We hire out cleaning machines to supermarkets and clinics, and night staff are hard to find.
We need a driverless robot that sweeps, scrubs and dries hard indoor floors in one pass.

1. Volume: 1,000 a year.
2. It sweeps at least 500 mm wide and scrubs at least 350 mm wide, at 0.8 m/s. The scrubbed strip is dried, also in bends of 1 m radius.
3. At most 660 mm wide, 720 mm long and 780 mm high when stowed, and 85 kg dry. It turns round in a 1 m aisle.
4. It carries 20 kg of water and dirt, with at least 14 litres of clean water, and scrubs for 3 hours on a charge.
5. Fully loaded and not cleaning, it climbs 1:12 ramps and stays put there with the power off. It must not drive off a stair.
6. An emergency stop is in reach from above. One failed contact or relay must not keep the robot driving.
7. It uses our docks: two sprung contacts, 70 mm apart and 205 mm above the floor, which reach 40 mm past anything that juts out below them.
8. Staff can push or pull it by hand with 350 N. They empty it, and take off whatever brushes or wipes the floor, without tools.
9. It works on wet floors with detergent, at 5 to 40 °C.
10. Cost aim: 4,000 euros a machine, with tooling paid off over three years.
11. The maker is an equipment builder with casting, machining, pressing, cutting, bending, welding and finishing at hand, and with suppliers of electronics, drives, batteries, springs, rubber and plastics by all common moulding processes.

**Design reasoning**

## What a full machine asks

I size at the brief's limits: 85 kg dry plus 20 kg gives 105 kg, or 1,030 N. A 1:12 ramp takes 86 N, and rolling at 2% another 21 N, so the wheels must push 107 N. The 1 m aisle asks for turning on the spot. The 720 mm length is the tightest limit, because sweeping, driving, scrubbing and drying follow each other along it.

## Four jobs in one length

| Choice | Taken | Alternative, and why it loses |
|---|---|---|
| Scrubbing tool | one 76 mm roller in a 94 mm deck | Two overlapping 190 mm discs with 8 mm of shroud need 206 mm. That makes 640 mm into 752. |
| Driven axle | near the middle | At the rear, 445 mm behind the side brushes, the robot sweeps a circle of 2 × (√(220² + 445²) + 74) = 1,141 mm. |
| Wheel springing | straight slides | A 100 mm arm pivoted 100 mm up turns the 129 N of peak thrust into 129 N more or less on the tyre, which carries 199. |
| Tanks | rotationally moulded | Blow moulds cost more, and only 3,000 machines pay for them. |

From front to rear come two side brushes, the sweep deck, the wheels, the scrub deck, the rear castors and the squeegee. Litter is picked up before the floor gets wet. The tyres clear the decks by 3 mm in front and 6 mm behind. The 12 kg battery hangs between the wheels, and the tanks stand on a shelf above it.

## Keeping the tyres pressed down

Four castors carry the chassis, so the drive wheels need springs. Each spring has 3.2 mm wire, 32.8 mm mean diameter and 10 coils: 79,000 × 3.2⁴ / (8 × 32.8³ × 10) = 2.9 N/mm. Fitted at 78 mm from 136 free, it gives 170 N. The 2.9 kg hub motor adds 29 N.

At the foot of a 1:12 ramp the wheel must drop 266 × 225 / 491 / 12 = 10 mm; it has 20. The tyre then carries 170 N, and the climb needs friction of 107 / 340 = 0.31.

| Axis | Needs | Has |
|---|---|---|
| Wheel on the ramp | 107 × 0.07 / 2 = 3.7 N m | 5 N m rated, 9 peak, direct drive |
| Wheel brake | 86 × 0.07 / 2 = 3.0 N m | 8 N m |
| Roller | 75 N × 0.4 × 0.038 = 1.1 N m | 1.27 N m at 750 rpm, by a 14:56 belt |
| Scrub lift | about 100 N, weight and springs | 300 N |
| Side brush | to be tested | 0.45 N m, or 6 N at the tips |

With the wheel pushed fully up, 258 N acts 43 mm beside the two 16 mm posts. That is 5.5 N m each, or 14 MPa. The belt pulls 1.27 / 0.0267 = 48 N, which is little for a pair of 6000 bearings. The castors carry (1,030 − 398) / 4 = 158 N each on average, and 316 N if only two touch; they are rated at 40 kg.

## Tools that follow the floor

Each deck slides on two posts in ball bushes and hangs from its actuator by slotted lugs. The actuator lowers it 27 mm to the floor and runs on 13 mm. The deck then floats, so floor pressure comes from weight and springs and not from the actuator. Three equal actuators lift both decks and the squeegee.

The squeegee's rear blade is 567 mm wide, against 401 mm of roller. In a 1 m bend its inner tip runs at √(717² + 224²) = 751 mm and the roller's inner end at √(790² + 123²) = 799 mm, so the blade covers the wet strip by 48 mm. It swings 10° each way, and springs centre it before it rises inside its guard.

## Metal where it is wet or loaded

| Pieces | Material and process | What this asks of the shape |
|---|---|---|
| Shells, lid, skirts, guard | ABS, injection moulded, 2.5 to 3.5 mm | two shell halves that taper from a seam; slides for side windows |
| Handle, roller end plates | PA6-GF30, injection moulded | ribs; the handle's lever seats milled after moulding |
| Bumper | TPU, injection moulded | a rib backs its switch strip |
| Chassis, shelf | S235, 3 and 4 mm, laser cut, bent, powder coated | straight bends; clinch nuts in thin sheet |
| Handle brackets | S460MC, 4 mm, laser cut, bent, zinc plated | an inner bend radius of one thickness |
| Bulkhead, top plate | aluminium 5052, 3 mm, laser cut, bent | screwed, not welded |
| Decks, squeegee frame | stainless 304, mostly 2 to 6 mm, laser cut, bent or rolled | no coating to wear off in detergent |
| Tanks, bin | HDPE, rotationally moulded, 4 and 5 mm | large radii; pipes welded in |
| Wheel slides | aluminium 6061, milled | both post sockets in one set-up |
| Posts | hardened shaft steel, turned | tapped ends |
| Blades; lips | natural rubber; CR, cut | flat strips; the blades have slots for their screws |

The cost aim also keeps press dies out of the chassis: laser cutting and bending need none of its own.

The shelf carries 200 N of load and some 260 N from the raised lifts: (200/8 + 260/4) × 444 = 40 N m. Across its hole-weakened 600 mm³ that is 67 MPa.

## The handle's short lever

At 350 N and 0.24 m, each side takes 42 N m. The stop pin lies only 24 mm from the pivot, so it sees 1.75 kN. Its 8 mm end bends at 1,750 × 3.5 / 50 = 122 MPa. The 4 mm bridge of steel over the slot's end sees 1,750 × 10.5 / 8 / 10.7 = 215 MPa, close to the 235 MPa yield of S235. If it gave way, whoever is pushing would fall, so the handle's brackets are cut from S460MC: 460 / 215 gives a margin of 2.1.

## Power, stop and leads

The battery holds 25.6 × 50 = 1,280 Wh, or 427 W for 3 hours. Scrub motor, blower, pump, valve, computer, screen and sensors are rated at about 362 W, which leaves 65 W for the wheels. With the sweep deck on as well, full ratings give only about 1.7 hours, and the brief wants one pass. The battery must grow to 90 Ah (50 × 3 / 1.7 = 88), which adds some 10 kg and takes the robot from 77 to 87; its room and price, and where at least 2 kg can be saved, have to be worked out, and three hours in one pass timed, as 2% to spare won't cover its ageing.

Two relays in series feed the wheels, each on its own contact of the stop button. A third cuts rollers and blowers. The left skirt's magnetic switch has two contacts as well, each in series with one of the button's. Behind that skirt the tyre turns 3 mm from the sweep deck and could draw in a finger, so taking the skirt off stops wheels and rollers. The computer stays on.

Leads to the decks run in loops that open as the decks go down. The suction hose keeps a bow of slack above the base plate.

Motors, brakes, actuators, ball bushes, castors, blowers, pump, lidar and cameras are bought. None would be cheaper as our own part at this volume.

## Order of building and service

The welded chassis takes wheels and decks from below, then blowers and pump from above. Shelf, clean tank, bulkhead and boards follow, then the handle, the waste tank and the bin, and the lid and shells close it. Squeegee, rollers, battery and skirts go on last.

Rollers draw out to the left once the left skirt is off and two thumb screws free an end plate. The skirt's knob stands 10 mm proud for the fingers, and still lies inside the guard's width. The right skirt keeps a coin screw, as staff need nothing behind it.

Each side brush pulls off downward, which takes 13 of the 31 mm under its hub. A 6 mm magnet, pressed into the hub because glue doesn't hold on acetal, keeps it on the shaft's end: at about 0.7 T over 28 mm² that is 0.7² × 28 / 2.5 = 5.5 N, against 0.5 N of weight. The hub's set screw sits in a thread cut tight and just touches the shaft's flat, so it turns the hub without clamping it. The squeegee hangs on two knobs. The waste tank and the bin lift out under the lid. The battery comes out downward, in a workshop.

## Check against the brief

| Target | Verdict |
|---|---|
| Volume 1,000 a year | the processes are chosen for it |
| Sweep 500, scrub 350 mm | met: 588 and 401 |
| 0.8 m/s | speed met: 137 rpm on 140 mm tyres gives 1.0. The drag of rollers and squeegee isn't known yet; it has to be measured against the wheels' rated 2 × 5 / 0.07 = 143 N. |
| Dry in 1 m bends | covered by 48 mm; drying to be tested |
| 660 × 720 × 780 mm | met: 598 × 640 × 700 |
| 85 kg dry | estimated at 77, to be weighed; missed with the larger battery, at 87 |
| 1 m aisle | met: 2 × (√(220² + 253²) + 74) = 819 mm |
| 20 kg, 14 litres | met: the shelf sees 67 MPa, against a yield of 235; 16 litres |
| 3 h scrubbing | missed in one pass: 1.7 hours at full ratings; scrubbing alone to be tested |
| 1:12 ramp | torque and brake met; wet grip to be tested |
| Stairs | to be tested. At friction 0.3 it stops from 0.8 m/s in 0.28 m; the downward camera's axis meets the floor 0.4 m ahead of the castors. |
| Stop | button on top: met; a single fault in contacts or relays: to be tested |
| Dock | met: contacts at 70 and 205 mm, 27 mm inside the guard's rear, where the dock reaches 40 |
| 350 N by hand | to be tested; the slot's end has a margin of 2.1 in S460MC |
| No tools | met: the left skirt, over the rollers' ends and the litter tray, has a knob where a flush screw would need a coin, and the side brushes pull off where clamped hubs would need a hex key. The magnets' hold while sweeping has to be tested. |
| Wet, 5 to 40 °C | stainless decks, sealed bearings; to be tested |
| 4,000 euros | not costed; rotational moulding and die-free sheet work serve it. Parts, labour and tooling spread over 3,000 machines must be priced before release. |

Weak spots that stay open:
- The waste tank holds about 11 litres, so it is emptied before the clean tank runs dry. The buyer has yet to say whether that extra stop suits; if not, the tank must grow towards 16 litres.
- With the power off the brakes stay on, so pushing the robot drags its tyres. The hub motors need brakes with a hand release, which the model doesn't have yet.

The model that follows doesn't yet have the larger battery. That holds up its release, because the battery may move other parts and takes the robot over its weight.

design.py (build123d, millimetres) builds the pieces and their assembly, and ends with product, the parts list, where each made piece names the folder of its shop programs. Its other words: bodies: what moves as one, the first standing still; joins: how the copies of a body hold; joints: a tree, each at 0 in the pose drawn; stops: copies that meet at the end of a range; couples: gears, screws, belts and cables; rolls: how it runs on the floor; springs: their two ends; cables: drawn only; order: each copy with the way it comes from, and how far; show: about six seconds of the product at work; along: threaded on before the wire is fixed; carries: the load of its use; yearly: how many are made in a year; spec: the ratings, loads, sizes and flows of such a product; drives: what moves each axis; tools: tool points with their payload. Part 1 of 5:

FILE: design.py
"""Floor sweeper-scrubber. x points to its left, y to its rear, z up; rollers and squeegee are raised."""

import math
from functools import cache

from build123d import *


FRONT, REAR = -1, 1
SIDES = (1, -1)  # left, right
LOW, HIGH = (Align.CENTER, Align.CENTER, Align.MIN), (Align.CENTER, Align.CENTER, Align.MAX)
FAR = 400  # beyond every face
CLEAR = {3: 3.4, 4: 4.5, 5: 5.5, 6: 6.6, 8: 9}  # clearance holes; a hole of a thread's own size is tapped
CLINCH = {4: 5.4, 5: 6.4}  # holes for self-clinching nuts
TAPPING_PILOT, BOSS_D = 2.8, 7.5  # for 3.5 mm screws in plastic
DRAFT, SHUT_OFF = 1, 3  # of walls, and of edges at which a mould's halves close on each other
BOND = 0.1  # glue line
STOP_PLAY = 0.5  # beside a stop pin that runs in a cut slot

# Outer form: two halves that taper away from the seam
WALL = 3.5
SEAM_Y, SEAM_GAP, LAP = 15, 0.6, 5
SKIN_Z = (45, 340, 636)
SKIN_HALF_WIDTH = (271, 269, 256)
SKIN_REACH = {FRONT: (317, 313, 296), REAR: (280, 271, 248)}  # from the seam
SKIN_TAPER = {FRONT: 1.6, REAR: 2}
SKIN_CROWN_R = {FRONT: 2000, REAR: 1000}
SKIN_CORNER_R = {FRONT: 96, REAR: 108}
HEM_Z, RIM_Z, RIM_FALL = 45, 635, 0.55  # rims fall away from the seam by their draft

# Front shell and black panel
WINDOW_Z, WINDOW_Y, WINDOW_R = 197, -58, 40
BROW_Y, BROW_Z, BROW_SLOPE = -288, 502, 14
REVEAL_SILL, REVEAL_JAMB, REVEAL_BROW, REVEAL_DEPTH = 0.6, 0.85, 0.2, 23  # bevels, as rise over depth
PANEL_INSET, PANEL_NOSE, PANEL_WALL = 14, 5, 3
PANEL_Z, PANEL_END_Y = (193, 503), -62
PANEL_SCREW_X, PANEL_SCREW_Z = 140, (188, 518)
SLOT_Z, SLOT_NOSE, SLOT_END = (222, 250), (45, -215), (250, -132)
LIDAR_Y, LIDAR_BAY_W = -240, 66
EYE_Z, EYE_D = 461, 17
DEPTH_CAMERA_Z, CAMERA_WINDOW, CAMERA_SINK = 582, (58, 19), 5
NOTCH_Z, NOTCH_HALF, DOWN_CAMERA_TILT = 539, (64, 33), 52
SONAR_D, SONAR_PITCH, SONAR_DISH, SONAR_SINK = 17, 35, (58, 24), 3
FRONT_SONAR_Z, SIDE_SONAR = 168, (-73, 511)
EDGE_EYE, EDGE_EYE_SIZE = (-222, 100), (24, 38)
BUMPER_Z, BUMPER_PROUD, BUMPER_END_Y, BUMPER_FLANGE = (42, 65), 10, -201, 30
LUG_W = 22
TAPE_T, TAPE_Z, TAPE_END_Y, TAPE_LEAD_X, BUMPER_SLEEVE = 3.9, (44, 56), -218, 25, (8, 5)  # switch strip; sleeve: outside, length
FOOT_LUGS = [(s * x, y) for x, y in ((45, -281), (195, -274)) for s in SIDES]
BROW_LUGS, BROW_LUG_Z = [(s * 195, -246) for s in SIDES], (618, 621)  # they float on the tips of two screws

# Rear shell, skirts and guard
SKIRT_Y, SKIRT_TOP, SKIRT_R, SKIRT_WALL, SKIRT_GAP = (-195, 182), 152, 18, 2.5, 1
SKIRT_LOCK, SKIRT_LOCK_D, SKIRT_PEG_Z, SKIRT_PEG_SPAN = (-18, 99), 18, 138, 270
SKIRT_PEG_SLOT = (10, 7.2)
SKIRT_SWITCH = (-80, 140)  # on the left hanger; it senses a magnet in the skirt
CHEVRON_Y, CHEVRON_PITCH, CHEVRON_SIZE = 72, 12, (9, 22, 3)
HEEL_Y, TAIL_Z = (204, 222), 112
BAY_W, BAY_Z = 170, 160  # opening for the squeegee's hose and knobs, and the rear cliff sensors' beams
GRIP, GRIP_SIZE, GRIP_DEPTH = (113, 200), (90, 24, 9), 28
HATCH, HATCH_SIZE, HATCH_R, HATCH_DEPTH, HATCH_WALL = (113, 269), 88, 19, 20, 2.5
HATCH_NOTCH = (10, 22)
HATCH_PIN_X, HATCH_PIN_DEPTH, HATCH_PIN_HOLE, HATCH_KNUCKLE, HATCH_NECK_R, HATCH_OPEN = 49.5, 7, 3.1, 20, (9, 12.3), 80
SCOOP_Y, SCOOP_Z, SCOOP_W, SCOOP_DEPTH = 76, 609, 76, 7
TAIL_LIGHT_Y, TAIL_LIGHT_Z, TAIL_LIGHT_T = 166, (579, 597), 2.5
TAIL_LAMP_X, LAMP_D = 110, 8
VENT_Z, VENT_PITCH, VENT_SIZE, VENT_COUNT, VENT_X = 215, 12, (70, 5), 6, 125
CONTACT_X, CONTACT_Z, CONTACT_HOLE_D = 35, 205, 12.5  # docking contacts
NAPE_X, NAPE_Y, NAPE_Z, NAPE_PLAY = 110, 249, 612, 4  # two service screws in upright slots
REAR_SONAR_Z, REAR_EYE_Z = 255, 300  # they guide it back onto its dock
TAIL_LUGS = [(s * 125, 262) for s in SIDES]
GUARD_W, GUARD_Y, GUARD_R, GUARD_TIP_R, GUARD_Z, GUARD_WALL = 598, (207, 320), 640, 20, (45, 108), 3
GUARD_POSTS, GUARD_SCREWS, GUARD_NOSE_D, GUARD_MOUTH_W = [(s * 212, 228) for s in SIDES], [(s * 97, 300) for s in SIDES], 8, 532

# Lid and handle
LID_Z, LID_SHOULDER_Z, TOP_Z, BEVEL_RUN = 637.5, 650, 679, 31
LID_STEP_Y, LID_STEP_INSET, HANDLE_Y, HANDLE_GAP = 12.5, 42, 17, 1.5
SCREEN_Y, SCREEN_SIZE, SCREEN_SCREWS = -19, (220, 136), (200, 164)
STOP_Y, STOP_DISH, STOP_HOLE_D, STOP_LEGEND_D = -165, (32, 6), 16.2, 70
BUTTONS = [(-148, -67), (-148, -20)]
LID_GRIP_Y, LID_GRIP, LID_GRIP_DEPTH, LID_GRIP_BEVEL = 145, (150, 32, 10), 22, 35
LID_GRIP_LIP, LID_GRIP_WALL = 14, 2.5  # fingers hook under the rear edge of the recess
HEAD_LIGHT_Y, HEAD_LIGHT_INSET, HEAD_LIGHT_T, HEAD_LIGHT_R = -168, (4, 26), 3.4, 5
HEAD_LIGHT_LAND = 1.5  # its sunken edge is blunt
HEAD_LAMP_Z, HEAD_LAMPS = 646, [(s * x, y) for x, y in ((95, -262), (160, -257)) for s in SIDES]
HINGE_X, HINGE_Y, HINGE_Z, LID_OPEN = 40, -259, 650, 90
HINGE_SCREW_Y, HINGE_LEAF_Z = (-236, -186), 664
PIVOT_Y, PIVOT_Z, HANDLE_OPEN, PIN_D = 25, 667, 60, 8
HANDLE_STOP_R, HANDLE_STOP_ANGLE, HANDLE_STOP_D, HANDLE_WALL, HANDLE_RIB = 24, 65, 10, 4.2, 2.4
LEVER_X, LEVER_Z, LEVER_END_Y, LEVER_WALL, LEVER_SCREWS = 216.5, (640, 674), 126, 2.8, [(70, 652), (116, 652)]  # steel levers in the handle's ends

# Chassis
SHEET, PLATE, THIN, THICK = 3, 4, 2, 6
APRON_Z, BASE_Z, SHELF_Z, DECK_TOP_Z = 70, 175, 320, 628  # undersides of apron and base, tops of shelf and top plate
FLOOR_Z = BASE_Z + PLATE
APRON_Y, BRIDGE_Y, BRIDGE_W, BRIDGE_GAP = -202, (180, 258), 224, 88
STRUT_W, STRUTS = 44, [(s * x, y) for x, y in ((162, -280), (85, 252)) for s in SIDES]
FRAME_X, FRAME_Y, FRAME_FLANGE, FRAME_POST, FRAME_WEB_Y = 222, (-120, 195), 21, 38, 72
FITTINGS, FITTING_D = [(94, 278), (130, 278)], 20  # isolator and charging socket, in the left frame's web
LEVEL_SWITCHES, LEVEL_SWITCH = [(215, 174, 354), (-195, 174, 578)], (18, 40)  # their faces: clean tank low, waste tank full
GRIP_BRACKET_X, GRIP_BRACKET_Z, GRIP_BRACKET_W = (230, 258), 214, 76  # the grips lift the chassis by them
SHELF_Y, SHELF_LIP = (-232, 236), 24
SHELF_SCREW_Y, SHELF_SCREW_Z = (-100, 37.5, 175), 305
FLANGE_X, TAB_X, TAB_W = 235, 90, 30  # where the top plate is screwed to the side frames and to the bulkhead
TOP_SCREWS = [(s * x, y) for x, y in ((FLANGE_X, 130), (TAB_X, -224)) for s in SIDES]
TOP_HALF_W, TOP_Y = 242, (-238, 243)
BULKHEAD_Y, BULKHEAD_W = -210, 390
BULKHEAD_SCREWS = [(s * x, -224) for s in SIDES for x in (60, 165)]
HANGER_X, HANGER_SCREWS = 252, 170
BATTERY, BATTERY_Y, BATTERY_Z, BATTERY_EARS = (232, 128, 200), 10, 95, (200, 142)
BATTERY_PLUG_X, BATTERY_PLUG, SOCKET_EAR_T = 90, (36, 44, 14), 3.5
WIRE_HOLES = [(s * x, y) for x, y in ((130, 80), (200, -222)) for s in SIDES] + [(-45, -185), (-40, 164), (-50, 92), (55, -220), (207, -140), (35, 162)]
WIRE_HOLE_D, APRON_HOLE = 16, (0, -230)

# Wheels and castors
AXLE_Y, WHEEL_D, WHEEL_X, TYRE_W, HUB_D, AXLE_D = 8, 140, 205, 44, 124, 15
SLIDE_X, SLIDE, SLIDE_R, SLIDE_Z, WHEEL_TRAVEL = 162, (26, 124), 6, (52, 91), 20  # each wheel rides on two posts
WHEEL_POST_SPAN, WHEEL_POST_SINK, STOP_WASHER = 96, 20, (28, 3)
SPRING_D, SPRING_WIRE, SPRING_COILS, SPRING_FREE, SPRING_SEAT = 36, 3.2, 10, 136, (36, 3, 29, 10)
CASTOR_D, CASTOR_TRAIL, CASTOR_PLATE, CASTOR_HOLES = 50, 15, 60, 48
CASTORS = [(s * x, y) for x, y in ((108, -243), (78, 218)) for s in SIDES]

# Side brushes
BRUSH_X, BRUSH_Y, BRUSH_R, TUFTS, TUFT_D, TUFT_SLOPE, TUFT_PHASE = 220, -245, 74, 6, 3.5, 35, 36
HUB_R, HUB_Z, HUB_NECK_D, TUFT_GRIP = 26, (31, 42, 62), 22, 7
BRUSH_SHAFT_D, BRUSH_SCREW_Z, GEARBOX_OFFSET, GEARBOX_RING = 6, 54, 7, 31

# Decks and lifts; a deck's origin is its roller's axis
SWEEP_Y, SCRUB_Y, SQUEEGEE_Y, STROKE = -152, 131, 218, 40
DECK_FLOAT, SQUEEGEE_FLOAT = 27, 20
LIFT_Y = (SWEEP_Y, SCRUB_Y, SQUEEGEE_Y)
LIFTS = list(zip((0, 0, 30), LIFT_Y))  # of the actuators
ROLLER_D, ROLLER_Z = 76, 65
HOOD_X, HOOD_R, HOOD_HEM, CHEEK_W = 212, 44, -20, 94
SWEEP_FRONT_HEM, SWEEP_BACK, SWEEP_FOOT = -14, 85, -30  # the sweep hood reaches back over its tray
RAMP_ANGLE, RAMP_R, SILL_Z, PAN_T = 60, 40.5, -5, 1.5  # the roller throws litter up the ramp and over its sill
TRAY_Y, TRAY_BACK_Z, TRAY_WALL, TRAY_TAB_Y, TRAY_TAB_W = (47, 82.5), 15, 1.6, 67, 12
LIFT_Z, CARRIER_Z = ROLLER_Z + HOOD_R, 125  # tops of the hoods and of the squeegee's carrier
LIP, LIP_X, LIP_Z, RAMP_LIP_H = (2, 30), 160, 37, 36  # front lip: thickness and height, half its length, its lower edge
POST_X, POST_D, POST_L = 95, 16, 175
GUIDE_D, GUIDE_L, GUIDE_PILOT, GUIDE_FLANGE, GUIDE_SCREWS = 28, 70, 6, (48, 6), 38  # linear ball bush LMFP16L
ACTUATOR_L, ACTUATOR_EYE_W = STROKE + 105, 24
CLEVIS_L, CLEVIS_GAP, CLEVIS_PIN, CLEVIS_BOLT_L = 50, ACTUATOR_EYE_W + 3, 18, 35  # the nut seats on the bolt's shoulder, and leaves the legs free
PIN_Z = (SHELF_Z - SHEET - CLEVIS_PIN - ACTUATOR_L, SHELF_Z - SHEET - CLEVIS_PIN)  # of an actuator's eyes
LIFT_LUG_W, LIFT_LUG_GAP, LIFT_PIN_L, SLOT_W = 32, 23, 30, 6.3
DOWN_SPRING, DOWN_SPRING_COILS, DOWN_SPRING_FREE = (22, 1.5), 12, 125  # outside, wire
DOWN_WASHER = (28, 17, 2.5)  # ISO 7092 M16, between such a spring and its ball bush
DOWN_SPRING_Z = FLOOR_Z - GUIDE_PILOT - DOWN_WASHER[2]
BEARING = (10, 26, 8)  # ISO 15, 6000
HOUSING_D, HOUSING_L, HOUSING_SCREWS, COLLAR_D, SEAL = 46, 20, 36, 14, (20, 3)
NOSE_D, NOSE_L, NOSE_CONE, DRIVE_PIN = 12, 14, (5, 8), (4, 24, 8)  # cone: tip, length; pin: diameter, length, from the collar
BELT_PITCH, BELT_W, PULLEY_TEETH, BELT_SPAN = 3, 9, (56, 14), 73.8  # HTD 3M, 86 teeth
BELT_TAKE_UP = 2  # travel of the motor in its slots
PULLEY_X, PULLEY_FACE, PULLEY_FLANGE, PULLEY_HUB = 219, 10.3, 1.2, 7.5
MOTOR_D, MOTOR_L, MOTOR_PILOT, MOTOR_SCREWS = 57, 76, 25, 38
COVER_R, COVER_H, COVER_SCREWS = (30.5, 26), 28, [(s * 38, 52) for s in SIDES]
THUMB_SCREWS = [(s * 26, 53) for s in SIDES]
SPRAY_AT, SPRAY_D, SPRAY_JETS, SPRAY_PITCH, ELBOW_L = (-36, 30), 8, 10, 38, 18
PIPE_D, DUST_PIPE_D, DUST_PORT, DUST_TUBE_L = 25, 38, (-46, 34), 120
DUCT_D, DUCT_BORE, DUCT_DEPTH, DUCT_FLANGE, DUCT_SCREWS = 45, 39, 62, (64, 5), 54

# Squeegee, drawn raised
BLADE_Z, BLADE_T, RIB_H, BAND_T, BAND_H, BLADE_FLEX = (30, 63), 3, 17, 1.5, 14, 3
BLADE_ARCS = {REAR: (308, 552, 60), FRONT: (286, 720, 36)}  # the face of each rib that carries a blade: apex, radius, angle
BAND_SCREWS, PORT_Y, PORT = 5, 297, (20, 14)
KNOBS = [(s * 42, 281) for s in SIDES]
TRAIL_WHEEL, TRAIL_WHEEL_D, TRAIL_WHEEL_W, TRAIL_AXLE_L, TRAIL_TAB_T = (170, 232), 28, 11.8, 12, 8
SWING, SWING_ARM_W, SWING_WEB_Y, SWING_STOP_R, SWING_BUSH_D = 10, 44, 266, 21, 12
SWING_STOP_D = 10  # head of an ISO 4762 M6 screw
CARRIER = (220, 54)
ANCHORS, CENTRE_ANCHOR, ANCHOR_Z, ANCHOR_D = [(s * 54, 241) for s in SIDES], (0, 253), CARRIER_Z + 8, 6

# Water and air
TANK_Z, TANK_TOP_Z, TANK_R, NECK_D, NECK_Z, MOUTH_D, BREATHER_D = 326, 612, 36, 102, 634, 84, 2
DUST_INLET = (DUST_PORT[0], SWEEP_Y + DUST_PORT[1])
STRAINER_AT, VACUUM_AT, WASTE_INLET, FILTER_AT = (165, 200), (-149, 160), (-55, 176), (147, -121)
CLEAN_TANK = dict(x=(-2, 213), y=(-72, 228), wall=4, neck=(110, 110), pipes={STRAINER_AT: PIPE_D}, bail=None, runners=(20, 105, 195))
WASTE_TANK = dict(x=(-192, -7), y=(-72, 206), wall=5, neck=(-129, 143), pipes={VACUUM_AT: PIPE_D, WASTE_INLET: PIPE_D}, bail=(-100, 65), runners=(-178, -100, -20))
DUST_BIN = dict(x=(-88, 203), y=(-203, -77), wall=4, neck=(140, -140), pipes={FILTER_AT: PIPE_D, DUST_INLET: DUST_PIPE_D}, bail=(10, -125), runners=(-78, 55, 185))
TANKS, LIFTED = (CLEAN_TANK, WASTE_TANK, DUST_BIN), (WASTE_TANK, DUST_BIN)
BAIL_SPAN, BAIL_H, RIVET_NUT_D = 120, 36, 7  # the handle by which a tank is lifted out
PIPE_Z, STANDPIPE_L, SHORT_PIPE_L, DUST_RISER_L, SLEEVE_WALL, SLEEVE_GRIP, SLEEVE_Z = 290, 270, 40, 250, 3.5, 1.5, (270, 310)
GASKET_T, GASKET_GAP, GASKET_W = 6, 1.5, 10  # foam rings under the tanks
DRIP_WALL, DRIP_ROOT_R, DRIP_RIM_Z, DRIP_GAP, DRIP_DRAIN_AT, DRIP_DRAIN_D = 2, 0.8, 338, 0.5, WIRE_HOLES[-1], 10
DRIP_FENCES = [((-4.5, 70), (2.6, 200)), ((-130, -74.5), (80, 2.6)), ((100, -74.5), (150, 2.6)), ((-90.5, -140), (2.6, 70)), ((205.5, -140), (2.6, 70)), ((-100, 208.5), (110, 2.6))]
FLOAT_REACH, FLOAT_TURN, CAGE_D, BALL_D, BALL_TRAVEL, CUFF_L = 40, -40, 38, 30, 40, 15  # the float hangs beside its standpipe
HOSE_AT, HOSE_HOLE_D = (-18, 261), 37
BLOWER_TURNS, BLOWER_FOOT, HORN, EXHAUST_L = (12, -15), 90, (30, 62, 64), 40  # horn: off the axis, length, height
PUMP_AT, PUMP_FOOT, PUMP_OUTLET_X, VALVE_AT, FUSE_AT = (165, 122), 135, -25, (95, 175), (202, -5)
SOCKET_Z, SOCKET_L, BOWL_D, BOWL_DROP, FILTER_L = 16, 10, 42, 50, 245
ROLLER_DRIVERS = [(45, -98), (-181, -100)]
UNIT_SCREWS = {"blower": 100, "strainer": 56, "pump": 84, "valve": 64, "fuse": 56, "driver": 66, "lidar": 72, "box": 126, "cliff": 34, "battery": 64}

# Electronics on the bulkhead, as x and z
COMPUTER_AT, WHEEL_DRIVER_AT = (-125, 530), (125, 530)
POWER_BOARD_AT, CONTROL_BOARD_AT, BOARD, BOARD_SCREWS, STANDOFF = (-100, 395), (100, 395), (160, 100, 1.6), (150, 90), 8
POWER_PLUGS = {  # on the board
    "plus": (5, 5), "minus": (10, -35), "sweep": (-60, -40), "scrub": (-45, -40), "vacuum": (-30, -40), "dust": (-15, -40), "wheels": (35, -40), "small drives": (55, -40),
    "computer": (0, 40), "screen": (15, 40), "lidar": (30, 40), "logic": (45, 40), "stop": (60, 40), "skirt": (70, -23),
}
CONTROL_PLUGS = {
    **{name: (15 * k - 60, -40) for k, name in enumerate(("sweep lift", "scrub lift", "squeegee lift", "right brush", "left brush", "pump", "water", "battery", "bumper"))},
    **{name: (15 * k - 60, 40) for k, name in enumerate(("small drives", "logic", "computer", "wheels", "buttons", "head lamps", "tail lamps", "rear sonars", "front sonars"))},
    **{name: (65, 25 - 10 * k) for k, name in enumerate(("left sonars", "clean level", "edges", "front cliffs", "rear cliffs"))},
    **{name: (-65, 25 - 10 * k) for k, name in enumerate(("right sonars", "waste level", "rollers", "blowers"))},
}
CAMERA, CAMERA_SCREWS = (90, 20, 22), (6, 16)
CAMERA_MOUNT_Z, CAMERA_MOUNT_SCREWS = (528, 596), [(s * 25, 560) for s in SIDES]
HINGE_FOOT_Z, HINGE_FOOT_SCREWS, HINGE_FOOT_T = 612, 32, 6
HANDLE_BRACKET_X, HANDLE_BRACKET_Y, HANDLE_SCREW_Y = 215, (-55, 60), (-45, 5)
TORQUE_BODY, TORQUE_FLAG_T, TORQUE_SCREWS = (15, 14), 2.5, (13, 23)  # friction pivots of the handle; screws ahead of the axis
LID_FEET = [(s * 100, 218) for s in SIDES]
EDGE_SENSOR_AT, CLIFF_BEAM, CLIFF_HOLE_D = (242, -217), 60, 9  # the beams slant away from the robot
FRONT_CLIFFS, REAR_CLIFFS = [[(s * x, y) for s in SIDES] for x, y in ((164, -255), (62, 263))]


def tan(angle):
    return math.tan(math.radians(angle))


def polar(radius, angle):
    return radius * math.cos(math.radians(angle)), radius * math.sin(math.radians(angle))


def arc(centre, radius, start, span):
    return Edge.make_three_point_arc(*[Vector(centre) + Vector(polar(radius, start + span * k / 2)) for k in range(3)])


def block(x, y, z):
    """A box between two values on each axis."""
    return Solid.make_box(x[1] - x[0], y[1] - y[0], z[1] - z[0], Plane((x[0], y[0], z[0])))


ALL = (-FAR, 2 * FAR)


def corners(part, inside, where=lambda middle: True):
    """The edges at which a part's faces meet in an inside corner, or in an outside one; where: a test of an edge's middle."""
    solid, owners, found = part.solid(), {}, ShapeList()
    for face in solid.faces():
        for edge in face.edges().filter_by(lambda e: where(e @ 0.5)):
            owners.setdefault(edge, []).append(face)
    for edge, faces in owners.items():
        first, second = [face.normal_at(edge @ 0.5) for face in (faces[0], faces[-1])]
        if first.get_angle(second) > 25 and solid.is_inside(edge @ 0.5 + (first - second).normalized() * 0.08, 1e-4) == inside:
            found.append(edge)
    return found


def across(y):
    """A plane across the robot at y, drawn in x and z, that faces forward."""
    return Plane.XZ.offset(-y)


# ---------------------------------------------------------------- the outer form
def swell(sizes, z):
    """A size of the skin at height z, on a parabola through its three levels."""
    return sum(v * math.prod((z - b) / (a - b) for b in SKIN_Z if b != a) for v, a in zip(sizes, SKIN_Z))


def quarter(way, z, inset=0, nose=0):
    """The left edge of one half in plan, as a function of t: 0 the seam, 1 to 2 the corner, 3 the middle of the crown."""
    taper, crown, corner = SKIN_TAPER[way], SKIN_CROWN_R[way] - inset, SKIN_CORNER_R[way] - inset
    width, hub = swell(SKIN_HALF_WIDTH, z) - inset, swell(SKIN_REACH[way], z) - inset - nose - crown
    cy = hub + crown - corner
    for _ in range(6):
        cx = width - cy * tan(taper) - corner * math.hypot(1, tan(taper))
        cy = hub + math.sqrt((crown - corner) ** 2 - cx**2)
    blend = math.degrees(math.atan2(cy - hub, cx))

    def point(t):
        if t <= 1:
            y = t * (cy + polar(corner, taper)[1])
            x = width - y * tan(taper)
        elif t <= 2:
            x, y = (c + v for c, v in zip((cx, cy), polar(corner, taper + (t - 1) * (blend - taper))))
        else:
            x, y = (c + v for c, v in zip((0, hub), polar(crown, blend + (t - 2) * (90 - blend))))
        return x, SEAM_Y + way * y

    return point


def skin_at(way, z, x=None, y=None, inset=0, nose=0):
    """The skin's y at a given x, or its x at a given y."""
    edge, low, high = quarter(way, z, inset, nose), -0.2, 3
    for _ in range(40):
        px, py = edge(t := (low + high) / 2)
        low, high = (t, high) if (px > abs(x) if y is None else way * py < way * y) else (low, t)
    return py if y is None else px


def on_side(y, z, side=1):
    """The plane that touches a side wall: x along it, y up, z outward."""
    at = lambda dy, dz: Vector(side * skin_at(FRONT if y < SEAM_Y else REAR, z + dz, y=y + dy), y + dy, z + dz)
    along, up = (at(1, 0) - at(-1, 0)) * side, at(0, 1) - at(0, -1)
    return Plane(at(0, 0), along, along.cross(up))


def on_end(way, x, z, inset=0, nose=0):
    """The plane that touches the front or the rear wall: y up, z outward."""
    at = lambda dx, dz: Vector(x + dx, skin_at(way, z + dz, x=x + dx, inset=inset, nose=nose), z + dz)
    along, up = (at(-1, 0) - at(1, 0)) * way, at(0, 1) - at(0, -1)
    return Plane(at(0, 0), along, along.cross(up))


def plan(ways, z, inset=0, nose=0, at=None):
    """The outline at height z of both halves, or of one that runs a little past the seam."""
    with BuildSketch(Plane.XY.offset(z if at is None else at)) as outline:
        with BuildLine():
            for way in ways:
                edge = quarter(way, z, inset, nose)
                start = edge(0 if len(ways) > 1 else -0.15)
                for s in SIDES:
                    a, b, c, d = [(s * x, y) for x, y in (start, edge(1), edge(1.5), edge(2))]
                    Line(a, b)
                    ThreePointArc(b, c, d)
                ThreePointArc(d, edge(3), edge(2))
            if len(ways) == 1:
                Line(a, start)
        make_face()
    return outline.sketch


def drafted(outline, height, lean):
    """A level outline drawn up, its sides leaning in by this angle."""
    foot = outline.bounding_box().min.Z
    with BuildPart() as prism:
        extrude(outline, amount=height, dir=(0, 0, 1))
        draft(prism.faces().filter_by(Plane.XY, reverse=True), Plane.XY.offset(round(foot, 3)), lean)
    return prism.part


@cache
def hull(way, inset=0, nose=0):
    with BuildPart() as body:
        loft([plan([way], z, inset, nose) for z in range(30, 671, 160)])
    return body.part


def window_edges(depth, past=0):
    """The edge of the front window at a depth under the skin, and past its bevel: sill, corner, jamb, corner, brow."""
    cos, sin = polar(1, BROW_SLOPE)
    sill, jamb, radius = WINDOW_Z + REVEAL_SILL * depth + past, WINDOW_Y - REVEAL_JAMB * depth - past, WINDOW_R - REVEAL_SILL * depth - past
    brow = lambda y: BROW_Z - (y - BROW_Y) * tan(BROW_SLOPE) - (REVEAL_BROW * depth + past) / cos
    cy = jamb - radius
    low, high = sill + radius, brow(cy) - radius / cos
    corner = lambda cz, a, b: [(cy + u, cz + v) for u, v in (polar(radius, a + (b - a) * k / 6) for k in range(7))]
    return (lambda y: sill), corner(low, -90, 0), [(jamb, low + (high - low) * k / 6) for k in range(7)], corner(high, 0, 90 - BROW_SLOPE), brow


def window_loop(depth, bevel_depth, past):
    """The window's edge as a closed run of curves round the front."""
    sill, *sides, brow = window_edges(bevel_depth, past)
    curves = []
    for height, end_y in ((sill, sides[0][0][0]), (brow, sides[2][-1][0])):
        edge = quarter(FRONT, height(end_y), depth)
        first = (end_y - SEAM_Y) / (edge(1)[1] - SEAM_Y)
        half = []
        for t in [first + (1 - first) * k / 6 for k in range(6)] + [1 + k / 8 for k in range(8)] + [2 + k / 8 for k in range(9)]:
            z = height(end_y)
            for _ in range(5):
                x, y = quarter(FRONT, z, depth)(t)
                z = height(y)
            half.append((x, y, z))
        curves.append(half + [(-x, y, z) for x, y, z in half[-2::-1]])
    curves += [[(s * skin_at(FRONT, z, y=y, inset=depth), y, z) for y, z in run] for s in SIDES for run in sides]
    return [Edge.make_spline([Vector(p) for p in run], parameters=list(range(len(run)))) for run in curves]


def reveal(wall):
    """The ring that bevels the window's edge, one wall further in."""
    loops = [window_loop(-4, -4, -1.15 * wall), window_loop(REVEAL_DEPTH, REVEAL_DEPTH, -1.15 * wall), window_loop(REVEAL_DEPTH, REVEAL_DEPTH, 6), window_loop(-4, REVEAL_DEPTH, 6)]
    return Solid(Shell([Face.make_surface_from_curves(a, b) for k in range(4) for a, b in zip(loops[k - 1], loops[k])])).fix()


@cache
def window_opening(depth=REVEAL_DEPTH, past=3):
    sill, low, _, high, brow = window_edges(depth, past)
    with BuildPart() as opening:
        with BuildSketch(Plane.YZ):
            with BuildLine():
                Polyline(high[-1], (-FAR, brow(-FAR)), (-FAR, sill(-FAR)), low[0])
                ThreePointArc(*low[::3])
                Line(low[-1], high[0])
                ThreePointArc(*high[::3])
            make_face()
        extrude(amount=FAR, both=True)
    return opening.part


def dish(plane, size, radius, depth, lean, wall=0, blend=0):
    """A recess under a plane, by its size at the plane and the blend round its floor; with a wall, the bulge behind it."""
    grow, rise = wall * math.hypot(1, tan(lean)), 4
    with BuildPart() as recess:
        with BuildSketch(plane.offset(rise)):
            wider = grow + rise * tan(lean)
            RectangleRounded(size[0] + 2 * wider, size[1] + 2 * wider, radius + wider)
        extrude(amount=-rise - depth - wall, taper=lean)
        if blend:
            fillet(recess.faces().sort_by(Axis(plane.origin, plane.z_dir))[0].edges(), blend + wall)
    return recess.part


def on_front(z):
    return Plane((0, skin_at(FRONT, z, x=0), z), (1, 0, 0), (0, -1, 0))


def down_camera_plane():
    """The face at the top of the notch, which looks forward and down."""
    cos, sin = polar(1, DOWN_CAMERA_TILT)
    return Plane((0, skin_at(FRONT, NOTCH_Z, x=0), NOTCH_Z), (1, 0, 0), (0, -cos, -sin)).shift_origin((0, skin_at(FRONT, NOTCH_Z, x=0) + 13 * sin, NOTCH_Z - 13 * cos))


def notch(wall):
    """The wedge under the downward camera."""
    y, (foot, top), cos, sin = skin_at(FRONT, NOTCH_Z, x=0), NOTCH_HALF, *polar(1, DOWN_CAMERA_TILT)
    flank = lambda z: top + (foot - top) * (NOTCH_Z - z) / (NOTCH_Z - BROW_Z) + 1.4 * wall
    roof = lambda d: (y + d, NOTCH_Z - d * cos / sin + wall / sin)
    with BuildPart() as wedge:
        with BuildSketch(Plane.YZ):
            Polygon(roof(-8), roof(20 + 1.4 * wall), (y - 2 + 1.4 * wall, BROW_Z - 8), (y - 8, BROW_Z - 8), align=None)
        extrude(amount=FAR, both=True)
        with BuildSketch(across(y - 10)):
            Polygon(*[(s * (flank(z) + 3), z) for s, z in ((1, BROW_Z - 10), (1, NOTCH_Z + 16), (-1, NOTCH_Z + 16), (-1, BROW_Z - 10))], align=None)
        extrude(amount=-40, taper=8, mode=Mode.INTERSECT)
    return wedge.part


@cache
def front_form(wall):
    """The front half with its bevels and recesses, one wall under the skin."""
    with BuildPart() as form:
        add(hull(FRONT, wall))
        add(reveal(wall), mode=Mode.SUBTRACT)
        add(dish(on_front(DEPTH_CAMERA_Z), (CAMERA_WINDOW[0] + 14, CAMERA_WINDOW[1] + 11), 11, CAMERA_SINK, 35, wall), mode=Mode.SUBTRACT)
        add(dish(on_front(FRONT_SONAR_Z), (SONAR_DISH[0] + 4, SONAR_DISH[1] + 4), 13, SONAR_SINK, 35, wall), mode=Mode.SUBTRACT)
        add(notch(wall), mode=Mode.SUBTRACT)
        if wall == WALL:  # inside corners of the shell
            fillet(corners(form.part, inside=False, where=lambda at: HEM_Z < at.Z < RIM_Z and at.Y < 0), WALL / 2)
    return form.part


def skirt_outline(inset=0, foot=0, x=0):
    with BuildSketch(Plane.YZ.offset(x)) as outline:
        (front, rear), top = SKIRT_Y, lambda y: SKIRT_TOP - inset - abs(y - SEAM_Y) * tan(RIM_FALL)
        Polygon((front + inset, foot), (rear - inset, foot), (rear - inset, top(rear)), (SEAM_Y, top(SEAM_Y)), (front + inset, top(front)), align=None)
        fillet([v for v in outline.vertices() if v.Y > foot + 1 and abs(v.X - SEAM_Y) > 1], SKIRT_R - inset)
    return outline.sketch


@cache
def under_hem():
    """All that lies under the shells' lower edge."""
    with BuildPart() as room:
        with BuildSketch(Plane.YZ):
            Polygon((-FAR, 0), (FAR, 0), (FAR, TAIL_Z + 2), (HEEL_Y[1], TAIL_Z), (HEEL_Y[0], HEM_Z), (BUMPER_END_Y + 1, HEM_Z), (BUMPER_END_Y + 0.5, BUMPER_Z[1] + 0.1), (-FAR, BUMPER_Z[1] + 2), align=None)
        extrude(amount=FAR, both=True)
        extrude(skirt_outline(), amount=FAR, both=True)
        with BuildSketch(across(HEEL_Y[1] + 30)) as bay:
            Trapezoid(BAY_W + 20, BAY_Z, 85, align=(Align.CENTER, Align.MIN))
            fillet(bay.vertices().group_by(Axis.Y)[-1], 15)
        extrude(amount=-100, taper=-DRAFT)
    return room.part


@cache
def over_rim():
    with BuildPart() as room:
        with BuildSketch(Plane.YZ):
            Polygon((-FAR, RIM_Z - (FAR + SEAM_Y) * tan(RIM_FALL)), (SEAM_Y, RIM_Z), (FAR, RIM_Z - (FAR - SEAM_Y) * tan(RIM_FALL)), (FAR, 2 * FAR), (-FAR, 2 * FAR), align=None)
        extrude(amount=FAR, both=True)
    return room.part


def lugs(way, *rows):
    """Level tabs from an end wall; each row is the places of their screws, and the heights of their faces."""
    with BuildPart() as tabs:
        for places, low, high in rows:
            with BuildSketch(Plane.XY.offset(low)):
                with Locations(*[Location((x, y - way * 8), 180 * (way == REAR)) for x, y in places]):
                    Trapezoid(LUG_W + 8, 60, 86, align=(Align.CENTER, Align.MAX))
            extrude(amount=high - low)
        add(hull(way, WALL / 2), mode=Mode.INTERSECT)
    return tabs.part


def side_window(at, size, radius):
    with BuildPart() as window:
        with BuildSketch(Plane.YZ):
            with Locations(at):
                RectangleRounded(*size, radius)
        extrude(amount=FAR, both=True)
    return window.part


def panel_seat_y(z):
    """Where the black panel bears on the front shell's bosses."""
    return round(skin_at(FRONT, z, x=PANEL_SCREW_X, inset=PANEL_INSET, nose=PANEL_NOSE)) - 1


RIM = 1.6  # of a pocket, where it shows in its window
POCKET_PLAY = 0.35


def make_front_shell(drilled=True):
    around = 2 * (RIM + POCKET_PLAY)
    with BuildPart() as shell:
        add(front_form(0))
        add(front_form(WALL), mode=Mode.SUBTRACT)
        add(window_opening(), mode=Mode.SUBTRACT)
        add(hull(FRONT, PANEL_INSET - 0.5, PANEL_NOSE) & block(ALL, ALL, (WINDOW_Z - 5, BROW_Z + 6)), mode=Mode.SUBTRACT)
        add(block(ALL, (SEAM_Y - SEAM_GAP / 2, FAR), ALL) - (hull(REAR, WALL / 2 + 0.1) & block(ALL, (-FAR, SEAM_Y + LAP), ALL)), mode=Mode.SUBTRACT)  # lap
        add(lugs(FRONT, (FOOT_LUGS, BUMPER_Z[1], APRON_Z), (BROW_LUGS, *BROW_LUG_Z)))
        add([under_hem(), over_rim()], mode=Mode.SUBTRACT)
        for z in PANEL_SCREW_Z:  # bosses for the black panel
            with BuildSketch(across(panel_seat_y(z))):
                with Locations(*[(s * PANEL_SCREW_X, z) for s in SIDES]):
                    Circle(BOSS_D / 2)
            extrude(amount=panel_seat_y(z) - skin_at(FRONT, z, x=PANEL_SCREW_X, inset=WALL / 2), taper=-DRAFT)
            with Locations(*[across(panel_seat_y(z)) * Location((s * PANEL_SCREW_X, z)) for s in SIDES]):
                Cylinder(TAPPING_PILOT / 2, 13, align=LOW, mode=Mode.SUBTRACT)
        with BuildSketch(on_front(DEPTH_CAMERA_Z)):
            SlotOverall(*CAMERA_WINDOW)
        with BuildSketch(on_front(FRONT_SONAR_Z)):
            with GridLocations(SONAR_PITCH, 0, 2, 1):
                Circle(SONAR_D / 2 + 0.25)
        extrude(amount=-15, taper=DRAFT, mode=Mode.SUBTRACT)
        add(down_camera_window(), mode=Mode.SUBTRACT)
        add(side_window(SIDE_SONAR, [v + around for v in SONAR_DISH], 11.5 + around / 2), mode=Mode.SUBTRACT)
        add(side_window(EDGE_EYE, EDGE_EYE_SIZE, 11), mode=Mode.SUBTRACT)
        if drilled:
            with Locations(*[(*at, APRON_Z) for at in FOOT_LUGS], *[(*at, BROW_LUG_Z[0]) for at in BROW_LUGS]):
                Cylinder(CLEAR[4] / 2, 14, mode=Mode.SUBTRACT)
    return shell.part


def down_camera_window():
    with BuildPart() as window:
        with BuildSketch(down_camera_plane().offset(0.3)):
            SlotOverall(CAMERA_WINDOW[0], CAMERA_WINDOW[1] - 2)
        extrude(amount=7.5, dir=(0, 1, 0))
    return window.part


def tail_light_form(grow):
    """The band round the rear, with its ends rounded and its edges drafted."""
    low, high = TAIL_LIGHT_Z[0] - grow, TAIL_LIGHT_Z[1] + grow
    with BuildPart() as band:
        with BuildSketch(Plane.YZ) as shape:
            Polygon((TAIL_LIGHT_Y - grow, low + 1), (TAIL_LIGHT_Y + 120, low - 0.2), (TAIL_LIGHT_Y + 120, high + 0.2), (TAIL_LIGHT_Y - grow, high - 1), align=None)
            fillet(shape.vertices().group_by(Axis.X)[0], 6 + grow)
        extrude(amount=FAR, both=True)
    return band.part


def scoop_notch():
    with BuildPart() as cut:
        with BuildSketch(Plane.YZ):
            with Locations((SCOOP_Y, RIM_Z)):
                RectangleRounded(SCOOP_W + 2 * (RIM + POCKET_PLAY), 2 * (RIM_Z - SCOOP_Z + RIM + POCKET_PLAY), 10 + RIM + POCKET_PLAY)
        extrude(amount=FAR, both=True)
    return cut.part


def nape_wells(wall):
    with BuildPart() as wells:
        with Locations(*[across(NAPE_Y + 3 - wall) * Location((s * NAPE_X, NAPE_Z)) for s in SIDES]):
            Cone(8 + wall, 7 + wall, 20, align=HIGH)
    return wells.part


REAR_EYES = [(EYE_D, 0, REAR_EYE_Z)] + [(SONAR_D + 0.1, s * SONAR_PITCH / 2, REAR_SONAR_Z) for s in SIDES]


def make_rear_shell(drilled=True):
    around = 2 * (RIM + POCKET_PLAY)
    with BuildPart() as shell:
        add(hull(REAR))
        add(hull(REAR, WALL), mode=Mode.SUBTRACT)
        add(block(ALL, (-FAR, SEAM_Y + SEAM_GAP / 2), ALL), mode=Mode.SUBTRACT)
        add(hull(REAR, WALL / 2 - 0.1) & block(ALL, (-FAR, SEAM_Y + LAP + 0.3), ALL), mode=Mode.SUBTRACT)  # lap
        relief = block((-5, 5), (TAIL_LIGHT_Y, FAR), (TAIL_LIGHT_Z[0] - 1, TAIL_LIGHT_Z[1] - 5))  # for the gate of the tail light
        add(tail_light_form(0.2) + relief - hull(REAR, WALL / 2), mode=Mode.SUBTRACT)
        add(lugs(REAR, (TAIL_LUGS, BASE_Z - 3, BASE_Z)))
        add(nape_wells(3) & hull(REAR, WALL / 2))
        add(nape_wells(0), mode=Mode.SUBTRACT)
        with BuildSketch(across(NAPE_Y + 4)):
            with Locations(*[(s * NAPE_X, NAPE_Z) for s in SIDES]):
                SlotCenterToCenter(NAPE_PLAY, CLEAR[4], rotation=90)
        extrude(amount=8, mode=Mode.SUBTRACT)
        add([under_hem(), over_rim(), scoop_notch()], mode=Mode.SUBTRACT)
        add(side_window(GRIP, [v + around for v in GRIP_SIZE[:2]], GRIP_SIZE[2] + around / 2), mode=Mode.SUBTRACT)
        with BuildSketch(Plane.YZ):
            with Locations(HATCH):
                RectangleRounded(HATCH_SIZE + 2, HATCH_SIZE + 2, HATCH_R + 1)
                with Locations((-HATCH_SIZE / 2, 0)):
                    RectangleRounded(2 * HATCH_NOTCH[0] + 2, HATCH_NOTCH[1], 3)
        extrude(amount=FAR, mode=Mode.SUBTRACT)
        with BuildSketch(across(skin_at(REAR, VENT_Z, x=0) + 2)):  # blower exhaust, lamp and contact holes
            with Locations(*[(s * VENT_X, VENT_Z + k * VENT_PITCH) for s in SIDES for k in range(VENT_COUNT)]):
                SlotOverall(*VENT_SIZE)
        extrude(amount=28, taper=DRAFT, mode=Mode.SUBTRACT)
        with Locations(*[across(skin_at(REAR, z, x=x + LAMP_D, inset=WALL / 2)) * Location((s * x, z)) for s in SIDES for x, z in [(TAIL_LAMP_X, sum(TAIL_LIGHT_Z) / 2)]]):
            Cone(LAMP_D / 2 + 2.3, LAMP_D / 2 + 2, 8, align=LOW)
            Cylinder(LAMP_D / 2 + 0.05, 18, mode=Mode.SUBTRACT)
        if drilled:
            with Locations(*[across(skin_at(REAR, CONTACT_Z, x=CONTACT_X)) * Location((s * CONTACT_X, CONTACT_Z)) for s in SIDES]):
                Cylinder(CONTACT_HOLE_D / 2, 16, mode=Mode.SUBTRACT)
            for d, x, z in REAR_EYES:
                with Locations(across(skin_at(REAR, z, x=x)) * Location((x, z))):
                    Cylinder(d / 2, 16, mode=Mode.SUBTRACT)
            with Locations(*[(*at, BASE_Z) for at in TAIL_LUGS]):
                Cylinder(CLEAR[4] / 2, 14, mode=Mode.SUBTRACT)
    return shell.part


def make_tail_light():
    with BuildPart() as strip:
        add(hull(REAR, WALL / 2 - BOND - TAIL_LIGHT_T))
        add(tail_light_form(0), mode=Mode.INTERSECT)
        add(hull(REAR, WALL / 2 - BOND), mode=Mode.SUBTRACT)
    return strip.part


def lidar_slot(wall):
    """The wedge that the lidar looks through; floor and ceiling open toward the front."""
    (nx, ny), (ex, ey) = SLOT_NOSE, SLOT_END
    back = lambda x: ny + (x - nx) * (ey - ny) / (ex - nx) + 1.08 * wall
    half, open_by = (SLOT_Z[1] - SLOT_Z[0]) / 2 + wall, lambda y: (y + 285) * tan(0.7)
    with BuildPart() as slot:
        with BuildSketch(Plane.YZ):
            with Locations((0, sum(SLOT_Z) / 2)):
                Polygon(*[(y, s * (half - open_by(y))) for y, s in ((-FAR, -1), (0, -1), (0, 1), (-FAR, 1))], align=None)
        extrude(amount=FAR, both=True)
        with BuildSketch():
            Polygon((-300, -350), (300, -350), (300, back(300)), (nx, back(nx)), (-nx, back(nx)), (-300, back(300)), align=None)
        extrude(amount=FAR, mode=Mode.INTERSECT)
        fillet([e for e in slot.edges() if e.center().Y > ny - 1 and e.length > 2 * nx - 1], 7 + wall)
    return slot.part


@cache
def panel_form(wall):
    with BuildPart() as form:
        add(hull(FRONT, PANEL_INSET + wall, PANEL_NOSE))
        add(lidar_slot(wall), mode=Mode.SUBTRACT)
        if wall == PANEL_WALL:  # inside corners of the panel
            fillet(corners(form.part, inside=False, where=lambda at: abs(at.Z - sum(SLOT_Z) / 2) < 30 and at.Y < PANEL_END_Y), wall / 2)
    return form.part


def lidar_bay():
    with BuildPart() as bay:
        with BuildSketch(across(LIDAR_Y - LIDAR_BAY_W / 2 + 2)):
            with Locations((0, SLOT_Z[0] + 7)):
                RectangleRounded(LIDAR_BAY_W, 31, 2)
        extrude(amount=-70, taper=-SHUT_OFF)
    return bay.part


def panel_outline():  # its edges lie behind the front shell's bevel
    with BuildPart() as prism:
        with BuildSketch(Plane.YZ):
            foot, knee = lambda y: (y, PANEL_Z[0] + (y - BROW_Y) * tan(SHUT_OFF)), BROW_Y + 30
            Polygon(foot(-FAR), foot(PANEL_END_Y), (PANEL_END_Y, PANEL_Z[1] - 45), (knee, PANEL_Z[1]), (-FAR, PANEL_Z[1] + (FAR + knee) * tan(SHUT_OFF)), align=None)
        extrude(amount=FAR, both=True)
    return prism.part


def make_black_panel(drilled=True):
    with BuildPart() as panel:
        add(panel_outline())
        add(panel_form(0), mode=Mode.INTERSECT)
        add(panel_form(PANEL_WALL), mode=Mode.SUBTRACT)
        add(lidar_bay(), mode=Mode.SUBTRACT)
        for z, reach in zip(PANEL_SCREW_Z, (-90, 90)):  # ears
            with BuildSketch(across(panel_seat_y(z) + 1.5)):
                with Locations(*[(s * PANEL_SCREW_X, z) for s in SIDES]):
                    SlotCenterPoint((0, -reach / 10), (0, 0), 13)
            extrude(amount=-PANEL_WALL, taper=DRAFT)
            with Locations(*[across(panel_seat_y(z)) * Location((s * PANEL_SCREW_X, z)) for s in SIDES]):
                Cylinder(BOSS_D / 2 + 0.5, 2, align=HIGH)
                Cylinder(2, 12, mode=Mode.SUBTRACT)
        if drilled:
            with Locations(on_front(EYE_Z)):
                Cylinder(EYE_D / 2, 60, mode=Mode.SUBTRACT)
    return panel.part


def pocket(size, radius, depth, lean, flange=6, blend=0):
    """A cup that is bonded behind a window of a side wall; z = 0 is the skin."""
    seat, wall = -WALL - BOND, 2
    with BuildPart() as cup:
        with BuildSketch(Plane.XY.offset(seat)):
            RectangleRounded(size[0] + 2 * flange, size[1] + 2 * flange, radius + flange)
        extrude(amount=-wall, taper=2)
        with BuildSketch(Plane.XY.offset(seat)):
            RectangleRounded(size[0] + 2 * RIM, size[1] + 2 * RIM, radius + RIM)
        extrude(amount=-seat - 0.1, taper=2)
        if depth > WALL + BOND:
            add(dish(Plane.XY, size, radius, depth, lean, wall, blend) & block(ALL, ALL, (-FAR, seat - 1)))
        if blend:
            fillet(corners(cup.part, inside=True).group_by(Axis.Z)[0], blend / 2)
        add(dish(Plane.XY, size, radius, depth, lean, blend=blend), mode=Mode.SUBTRACT)
    return cup.part


def make_sonar_bezel():
    with BuildPart() as bezel:
        add(pocket(SONAR_DISH, 11.5, SONAR_SINK, 25))
        with GridLocations(SONAR_PITCH, 0, 2, 1):
            Cylinder(SONAR_D / 2 + 0.05, 20, mode=Mode.SUBTRACT)
    return bezel.part


def make_grip_pocket():
    with BuildPart() as grip:
        add(pocket(GRIP_SIZE[:2], GRIP_SIZE[2], GRIP_DEPTH, 4, 5, blend=1))
    return grip.part


def make_finger_scoop():
    with BuildPart() as scoop:
        add(pocket((SCOOP_W, 2 * (RIM_Z - SCOOP_Z)), 10, SCOOP_DEPTH, 25))
        split(bisect_by=Plane.XZ.offset(0.3))
    return scoop.part


def edge_window_core(grow):
    radius = SKIN_CORNER_R[FRONT]
    with BuildPart() as core:
        with BuildSketch(Plane.XY.offset(-8)):
            RectangleRounded(EDGE_EYE_SIZE[0] - 5.5 + 2 * grow, EDGE_EYE_SIZE[1] - 4.5 + 2 * grow, 8 + grow)
        extrude(amount=9, taper=2)
        with Locations(Location((0, 0, -radius), (90, 0, 0))):
            Cylinder(radius - 2 + grow, 60, mode=Mode.INTERSECT)
    return core.part


def make_edge_window():
    radius = SKIN_CORNER_R[FRONT]
    with BuildPart() as window:
        for (w, h), r, (outer, inner) in (([v - 3 for v in EDGE_EYE_SIZE], 9.8, (0.2, WALL + 1)), ([v + 8 for v in EDGE_EYE_SIZE], 14, (WALL + BOND, WALL + 1.6))):
            with BuildPart():
                with BuildSketch(Plane.XY.offset(-8)):
                    RectangleRounded(w + 1, h + 2, r)
                extrude(amount=9, taper=2)
                with Locations(Location((0, 0, -radius), (90, 0, 0))):
                    Cylinder(radius - outer, 60, mode=Mode.INTERSECT)
                    Cylinder(radius - inner, 60, mode=Mode.SUBTRACT)
        add(edge_window_core(0), mode=Mode.SUBTRACT)
    return window.part


HATCH_MAGNET = (-HATCH_SIZE / 2 + 9, -22)
HATCH_BOX, HATCH_WINDOW_AT, HATCH_WINDOW = (HATCH_SIZE + 24, HATCH_SIZE + 8), (-2, 9), (70, 40, 12)  # isolator and socket stand behind the window

def make_hatch_box(drilled=True):
    size, seat, floor = HATCH_BOX, -WALL - 2 * BOND, -HATCH_DEPTH
    with BuildPart() as box:
        with BuildSketch(Plane.XY.offset(seat)):
            RectangleRounded(size[0] + 10, size[1] + 7, 12)
        extrude(amount=-2, taper=2)
        add(dish(Plane.XY, size, 10, HATCH_DEPTH, 3, 2, blend=1) & block(ALL, ALL, (-FAR, seat - 1)))
        fillet(corners(box.part, inside=True), 1)
        add(dish(Plane.XY, size, 10, HATCH_DEPTH, 3, blend=1), mode=Mode.SUBTRACT)
        with BuildSketch(Plane.XY.offset(floor - 0.2)):  # hinge ribs and magnet post
            with Locations(*[(HATCH_PIN_X + 1.5, s * (HATCH_KNUCKLE + 3.8)) for s in SIDES]):
                Rectangle(11, 3.4)
            with Locations(HATCH_MAGNET):
                Circle(4.8)
        extrude(amount=seat - floor + 0.2, taper=0.6)
        fillet(corners(box.part, inside=True), 0.7)
        with Locations((*HATCH_MAGNET, floor - 2)):
            Cone(2.8, 2.5, HATCH_DEPTH - 9, align=LOW, mode=Mode.SUBTRACT)
        with Locations((*HATCH_MAGNET, -HATCH_WALL - 4)):
            Cylinder(6, 8, align=LOW, mode=Mode.SUBTRACT)
            Cylinder(3.05, 2, align=HIGH, mode=Mode.SUBTRACT)
        with BuildSketch(Plane.XY.offset(floor)):
            with Locations(HATCH_WINDOW_AT):
                RectangleRounded(*HATCH_WINDOW)
        extrude(amount=-3, mode=Mode.SUBTRACT)
        if drilled:
            with Locations((HATCH_PIN_X, 0, -HATCH_PIN_DEPTH)):
                Cylinder(HATCH_PIN_HOLE / 2, 2 * size[1], rotation=(90, 0, 0), mode=Mode.SUBTRACT)
    return box.part


def between_hatch_arms():
    with BuildPart() as room:
        with BuildSketch(Plane.XY.offset(-HATCH_WALL)):
            with Locations((HATCH_PIN_X, 0)):
                Rectangle(50, 2 * HATCH_KNUCKLE - 4)
        extrude(amount=-HATCH_DEPTH - 5, taper=-DRAFT)
    return room.part


def make_hatch():
    pin, (inner, outer) = Vector(HATCH_PIN_X, -HATCH_PIN_DEPTH), HATCH_NECK_R
    with BuildPart() as door:
        with BuildSketch(Plane.XY.offset(-HATCH_WALL)):
            RectangleRounded(HATCH_SIZE - 0.4, HATCH_SIZE, HATCH_R)
        extrude(amount=HATCH_WALL, taper=2)
        chamfer(door.edges().group_by(Axis.Z)[0], 1.7)
        with BuildSketch(*[Plane.XZ.offset(s * HATCH_KNUCKLE) for s in SIDES]):  # goose-neck hinge arms
            SlotArc(arc(pin, (inner + outer) / 2, 157, 93), outer - inner)
            SlotCenterPoint(pin + Vector(polar((inner + outer) / 4, 250)), pin, outer - inner - 0.1)
            with Locations(pin):
                Circle(2.9)
                Circle(1.6, mode=Mode.SUBTRACT)
        extrude(amount=2, both=True)
        add(between_hatch_arms(), mode=Mode.SUBTRACT)
        with Locations((*HATCH_MAGNET, -HATCH_WALL)):
            Cone(4.4, 4.6, 3, align=HIGH)
            Cylinder(3.05, 3, align=HIGH, mode=Mode.SUBTRACT)
    return door.part


def skirt_form(wall):
    """The left skirt as a solid, one wall under its face and edges."""
    with BuildPart() as form:
        loft([skirt_outline(SKIRT_GAP + wall + lean, HEM_Z + wall + lean, SKIRT_BACK_X - wall + x) for x, lean in ((0, 0), (25, 0.4))], ruled=True)
        loft([plan([FRONT, REAR], z, wall) for z in (30, 100, 170)], mode=Mode.INTERSECT)
        if wall == SKIRT_WALL:  # inside corners of the skirt
            fillet(corners(form.part, inside=False, where=lambda at: at.X > SKIRT_BACK_X - wall + 1), wall / 2)
    return form.part


SKIRT_BACK_X = 259
SKIRT_PEGS = [(SKIRT_LOCK[0] + s * SKIRT_PEG_SPAN / 2, SKIRT_PEG_Z) for s in SIDES]


def make_left_skirt():
    face = skin_at(FRONT, SKIRT_LOCK[1], y=SKIRT_LOCK[0])
    seat = HANGER_X + SHEET
    with BuildPart() as skirt:
        add(skirt_form(0))
        add(skirt_form(SKIRT_WALL), mode=Mode.SUBTRACT)
        with Locations(Plane.YZ.offset(seat) * Location(SKIRT_LOCK)):
            Cone(SKIRT_LOCK_D / 2 + 1.8, SKIRT_LOCK_D / 2 + 2.3, face - seat - 1.5, align=LOW)
            Cylinder(CLEAR[5] / 2, 8, mode=Mode.SUBTRACT)
        fillet(corners(skirt.part, inside=True).sort_by(SortBy.LENGTH)[-1], SKIRT_WALL / 2)
        with Locations(Plane.YZ.offset(seat + SKIRT_WALL) * Location(SKIRT_LOCK)):
            Cone(SKIRT_LOCK_D / 2 - 0.3, SKIRT_LOCK_D / 2 + 0.2, face - seat, align=LOW, mode=Mode.SUBTRACT)
        for y, z in SKIRT_PEGS:
            length = skin_at(FRONT if y < SEAM_Y else REAR, z, y=y) - 1.5 - (HANGER_X - 1)
            with Locations(Plane.YZ.offset(HANGER_X - 1) * Location((y, z))):
                Cone(3.3, 3.6, length, align=LOW)
                Cone(2, 1.7, length - 1.5, align=LOW, mode=Mode.SUBTRACT)
        run, height, bar = CHEVRON_SIZE
        with BuildSketch(Plane.YZ.offset(face + 1)):
            with Locations(*[(CHEVRON_Y + k * CHEVRON_PITCH, SKIRT_LOCK[1]) for k in range(3)]):
                Polygon((0, 0), (run, -height / 2), (run + bar + 1, -height / 2), (bar + 1, 0), (run + bar + 1, height / 2), (run, height / 2), align=None)
        extrude(amount=-9, mode=Mode.SUBTRACT)
    return skirt.part


def make_right_skirt():
    with BuildPart() as skirt:
        add(mirror(make_left_skirt(), Plane.YZ, mode=Mode.PRIVATE))
    return skirt.part


def bumper_form(wall, lean=1.5):
    low, high = BUMPER_Z
    with BuildPart() as form:
        add(drafted(plan([FRONT], high, wall - BUMPER_PROUD, at=low - wall), high - low, lean))
        (chamfer if wall else fillet)([e for e in form.edges().group_by(Axis.Z)[-1] if e.center().Y < SEAM_Y], 5 - 1.15 * wall)
    return form.part


PAD_H = 0.75


def tape_backing():
    """A rib behind the switch strip: a push on the bumper's face squeezes the strip against it."""
    low, high = TAPE_Z[0], BUMPER_Z[1] - WALL / 2
    face = WALL + TAPE_T + 0.75 - BUMPER_PROUD
    with BuildPart() as rib:
        add(drafted(plan([FRONT], BUMPER_Z[1], face, at=low), high - low, -0.7))
        add(drafted(plan([FRONT], BUMPER_Z[1], face + 2.8, at=low), high - low, 0.7), mode=Mode.SUBTRACT)
        with BuildSketch(Plane.YZ):
            Polygon((TAPE_END_Y, 0), (FAR, 0), (FAR, 100), (TAPE_END_Y + 3, 100), align=None)
        with BuildSketch(Plane.XZ):  # for the strip's lead
            with Locations((TAPE_LEAD_X, low)):
                Trapezoid(10, 2 * (TAPE_Z[1] - low), 87)
        extrude(amount=FAR, both=True, mode=Mode.SUBTRACT)
    return rib.part


def make_bumper():
    with BuildPart() as bumper:
        add(bumper_form(0))
        add(bumper_form(WALL), mode=Mode.SUBTRACT)
        extrude(plan([FRONT], BUMPER_Z[1], BUMPER_FLANGE), amount=10, both=True, mode=Mode.SUBTRACT)
        add(tape_backing())
        with BuildSketch(Plane.YZ):  # the ends run out into the shell
            Polygon((BUMPER_END_Y + 0.3, 0), (FAR, 0), (FAR, 100), (BUMPER_END_Y - 1.2, 100), align=None)
        extrude(amount=FAR, both=True, mode=Mode.SUBTRACT)
        with Locations(*[(*at, BUMPER_Z[1]) for at in FOOT_LUGS]):
            Cone(7.1, 7, PAD_H, align=LOW)  # pads round the sleeves
            Cone(7, 7.2, BUMPER_SLEEVE[1] - PAD_H + 0.25, align=HIGH)
            Cylinder(BUMPER_SLEEVE[0] / 2 + 0.05, 12, mode=Mode.SUBTRACT)
        with Locations(*[(s * BRUSH_X, BRUSH_Y, BUMPER_Z[1]) for s in SIDES]):
            Cylinder(HUB_NECK_D / 2 + 3, 12, mode=Mode.SUBTRACT)
    return bumper.part


def guard_form(wall):
    half, tip, (front, back) = GUARD_W / 2, GUARD_TIP_R, GUARD_Y
    with BuildPart() as form:
        with BuildSketch(Plane.XY.offset(GUARD_Z[0] - wall)) as shape:
            x = half - wall
            end = back - GUARD_R + math.sqrt((GUARD_R - wall) ** 2 - x**2)
            with BuildLine():
                Polyline((-x, end), (-x, front + wall), (x, front + wall), (x, end))
                ThreePointArc((x, end), (0, back - wall), (-x, end))
            make_face()
            fillet(shape.vertices(), tip - wall)
        add(drafted(shape.sketch, GUARD_Z[1] - GUARD_Z[0], DRAFT))
        (chamfer if wall else fillet)(form.faces().sort_by(Axis.Z)[-1].edges(), 4.5 - 1.2 * wall)
    return form.part


def guard_mouth():
    """Between its tips the guard is open toward the front."""
    top = GUARD_Z[1] + 1
    with BuildPart() as mouth:
        with BuildSketch(Plane.XZ):
            Trapezoid(GUARD_MOUTH_W + 2 * top * tan(SHUT_OFF), top, 90 - SHUT_OFF, align=(Align.CENTER, Align.MIN))
        extrude(amount=-GUARD_Y[0] - 7)
    return mouth.part


def guard_front_cut():
    """The guard passes under the rear shell."""
    with BuildPart() as cut:
        add(guard_mouth())
        with BuildSketch(Plane.XY.offset(GUARD_Z[1] - 8)):
            with Locations((0, GUARD_Y[0])):
                RectangleRounded(BAY_W, 2 * (GUARD_Y[1] - GUARD_Y[0] - 12), 15)
                RectangleRounded(240, 100, 10)
        extrude(amount=10)
        with BuildSketch(Plane.XY.offset(GUARD_Z[1] - 8)):
            with Locations(*[(s * 251, GUARD_Y[0]) for s in SIDES]):
                RectangleRounded(32, 36, 4)
        extrude(amount=10)
    return cut.part


def make_squeegee_guard():
    with BuildPart() as guard:
        add(guard_form(0))
        add(guard_form(GUARD_WALL), mode=Mode.SUBTRACT)
        add(guard_front_cut(), mode=Mode.SUBTRACT)
        with BuildSketch(Plane.XY.offset(GUARD_Z[1])):  # it slides onto its posts from behind
            with Locations(*GUARD_POSTS):
                SlotCenterPoint((0, -10), (0, 0), GUARD_NOSE_D + 0.6)
            with Locations(*GUARD_SCREWS):
                Circle(CLEAR[4] / 2)
        extrude(amount=-GUARD_WALL - 1, mode=Mode.SUBTRACT)
    return guard.part


def rim_prism(way, low, high, nose=0):
    """The plan of one half at the rim, drawn up between two (inset, height) pairs."""
    return drafted(plan([way], SKIN_Z[2], low[0], nose, at=low[1]), high[1] - low[1], math.degrees(math.atan2(high[0] - low[0], high[1] - low[1])))
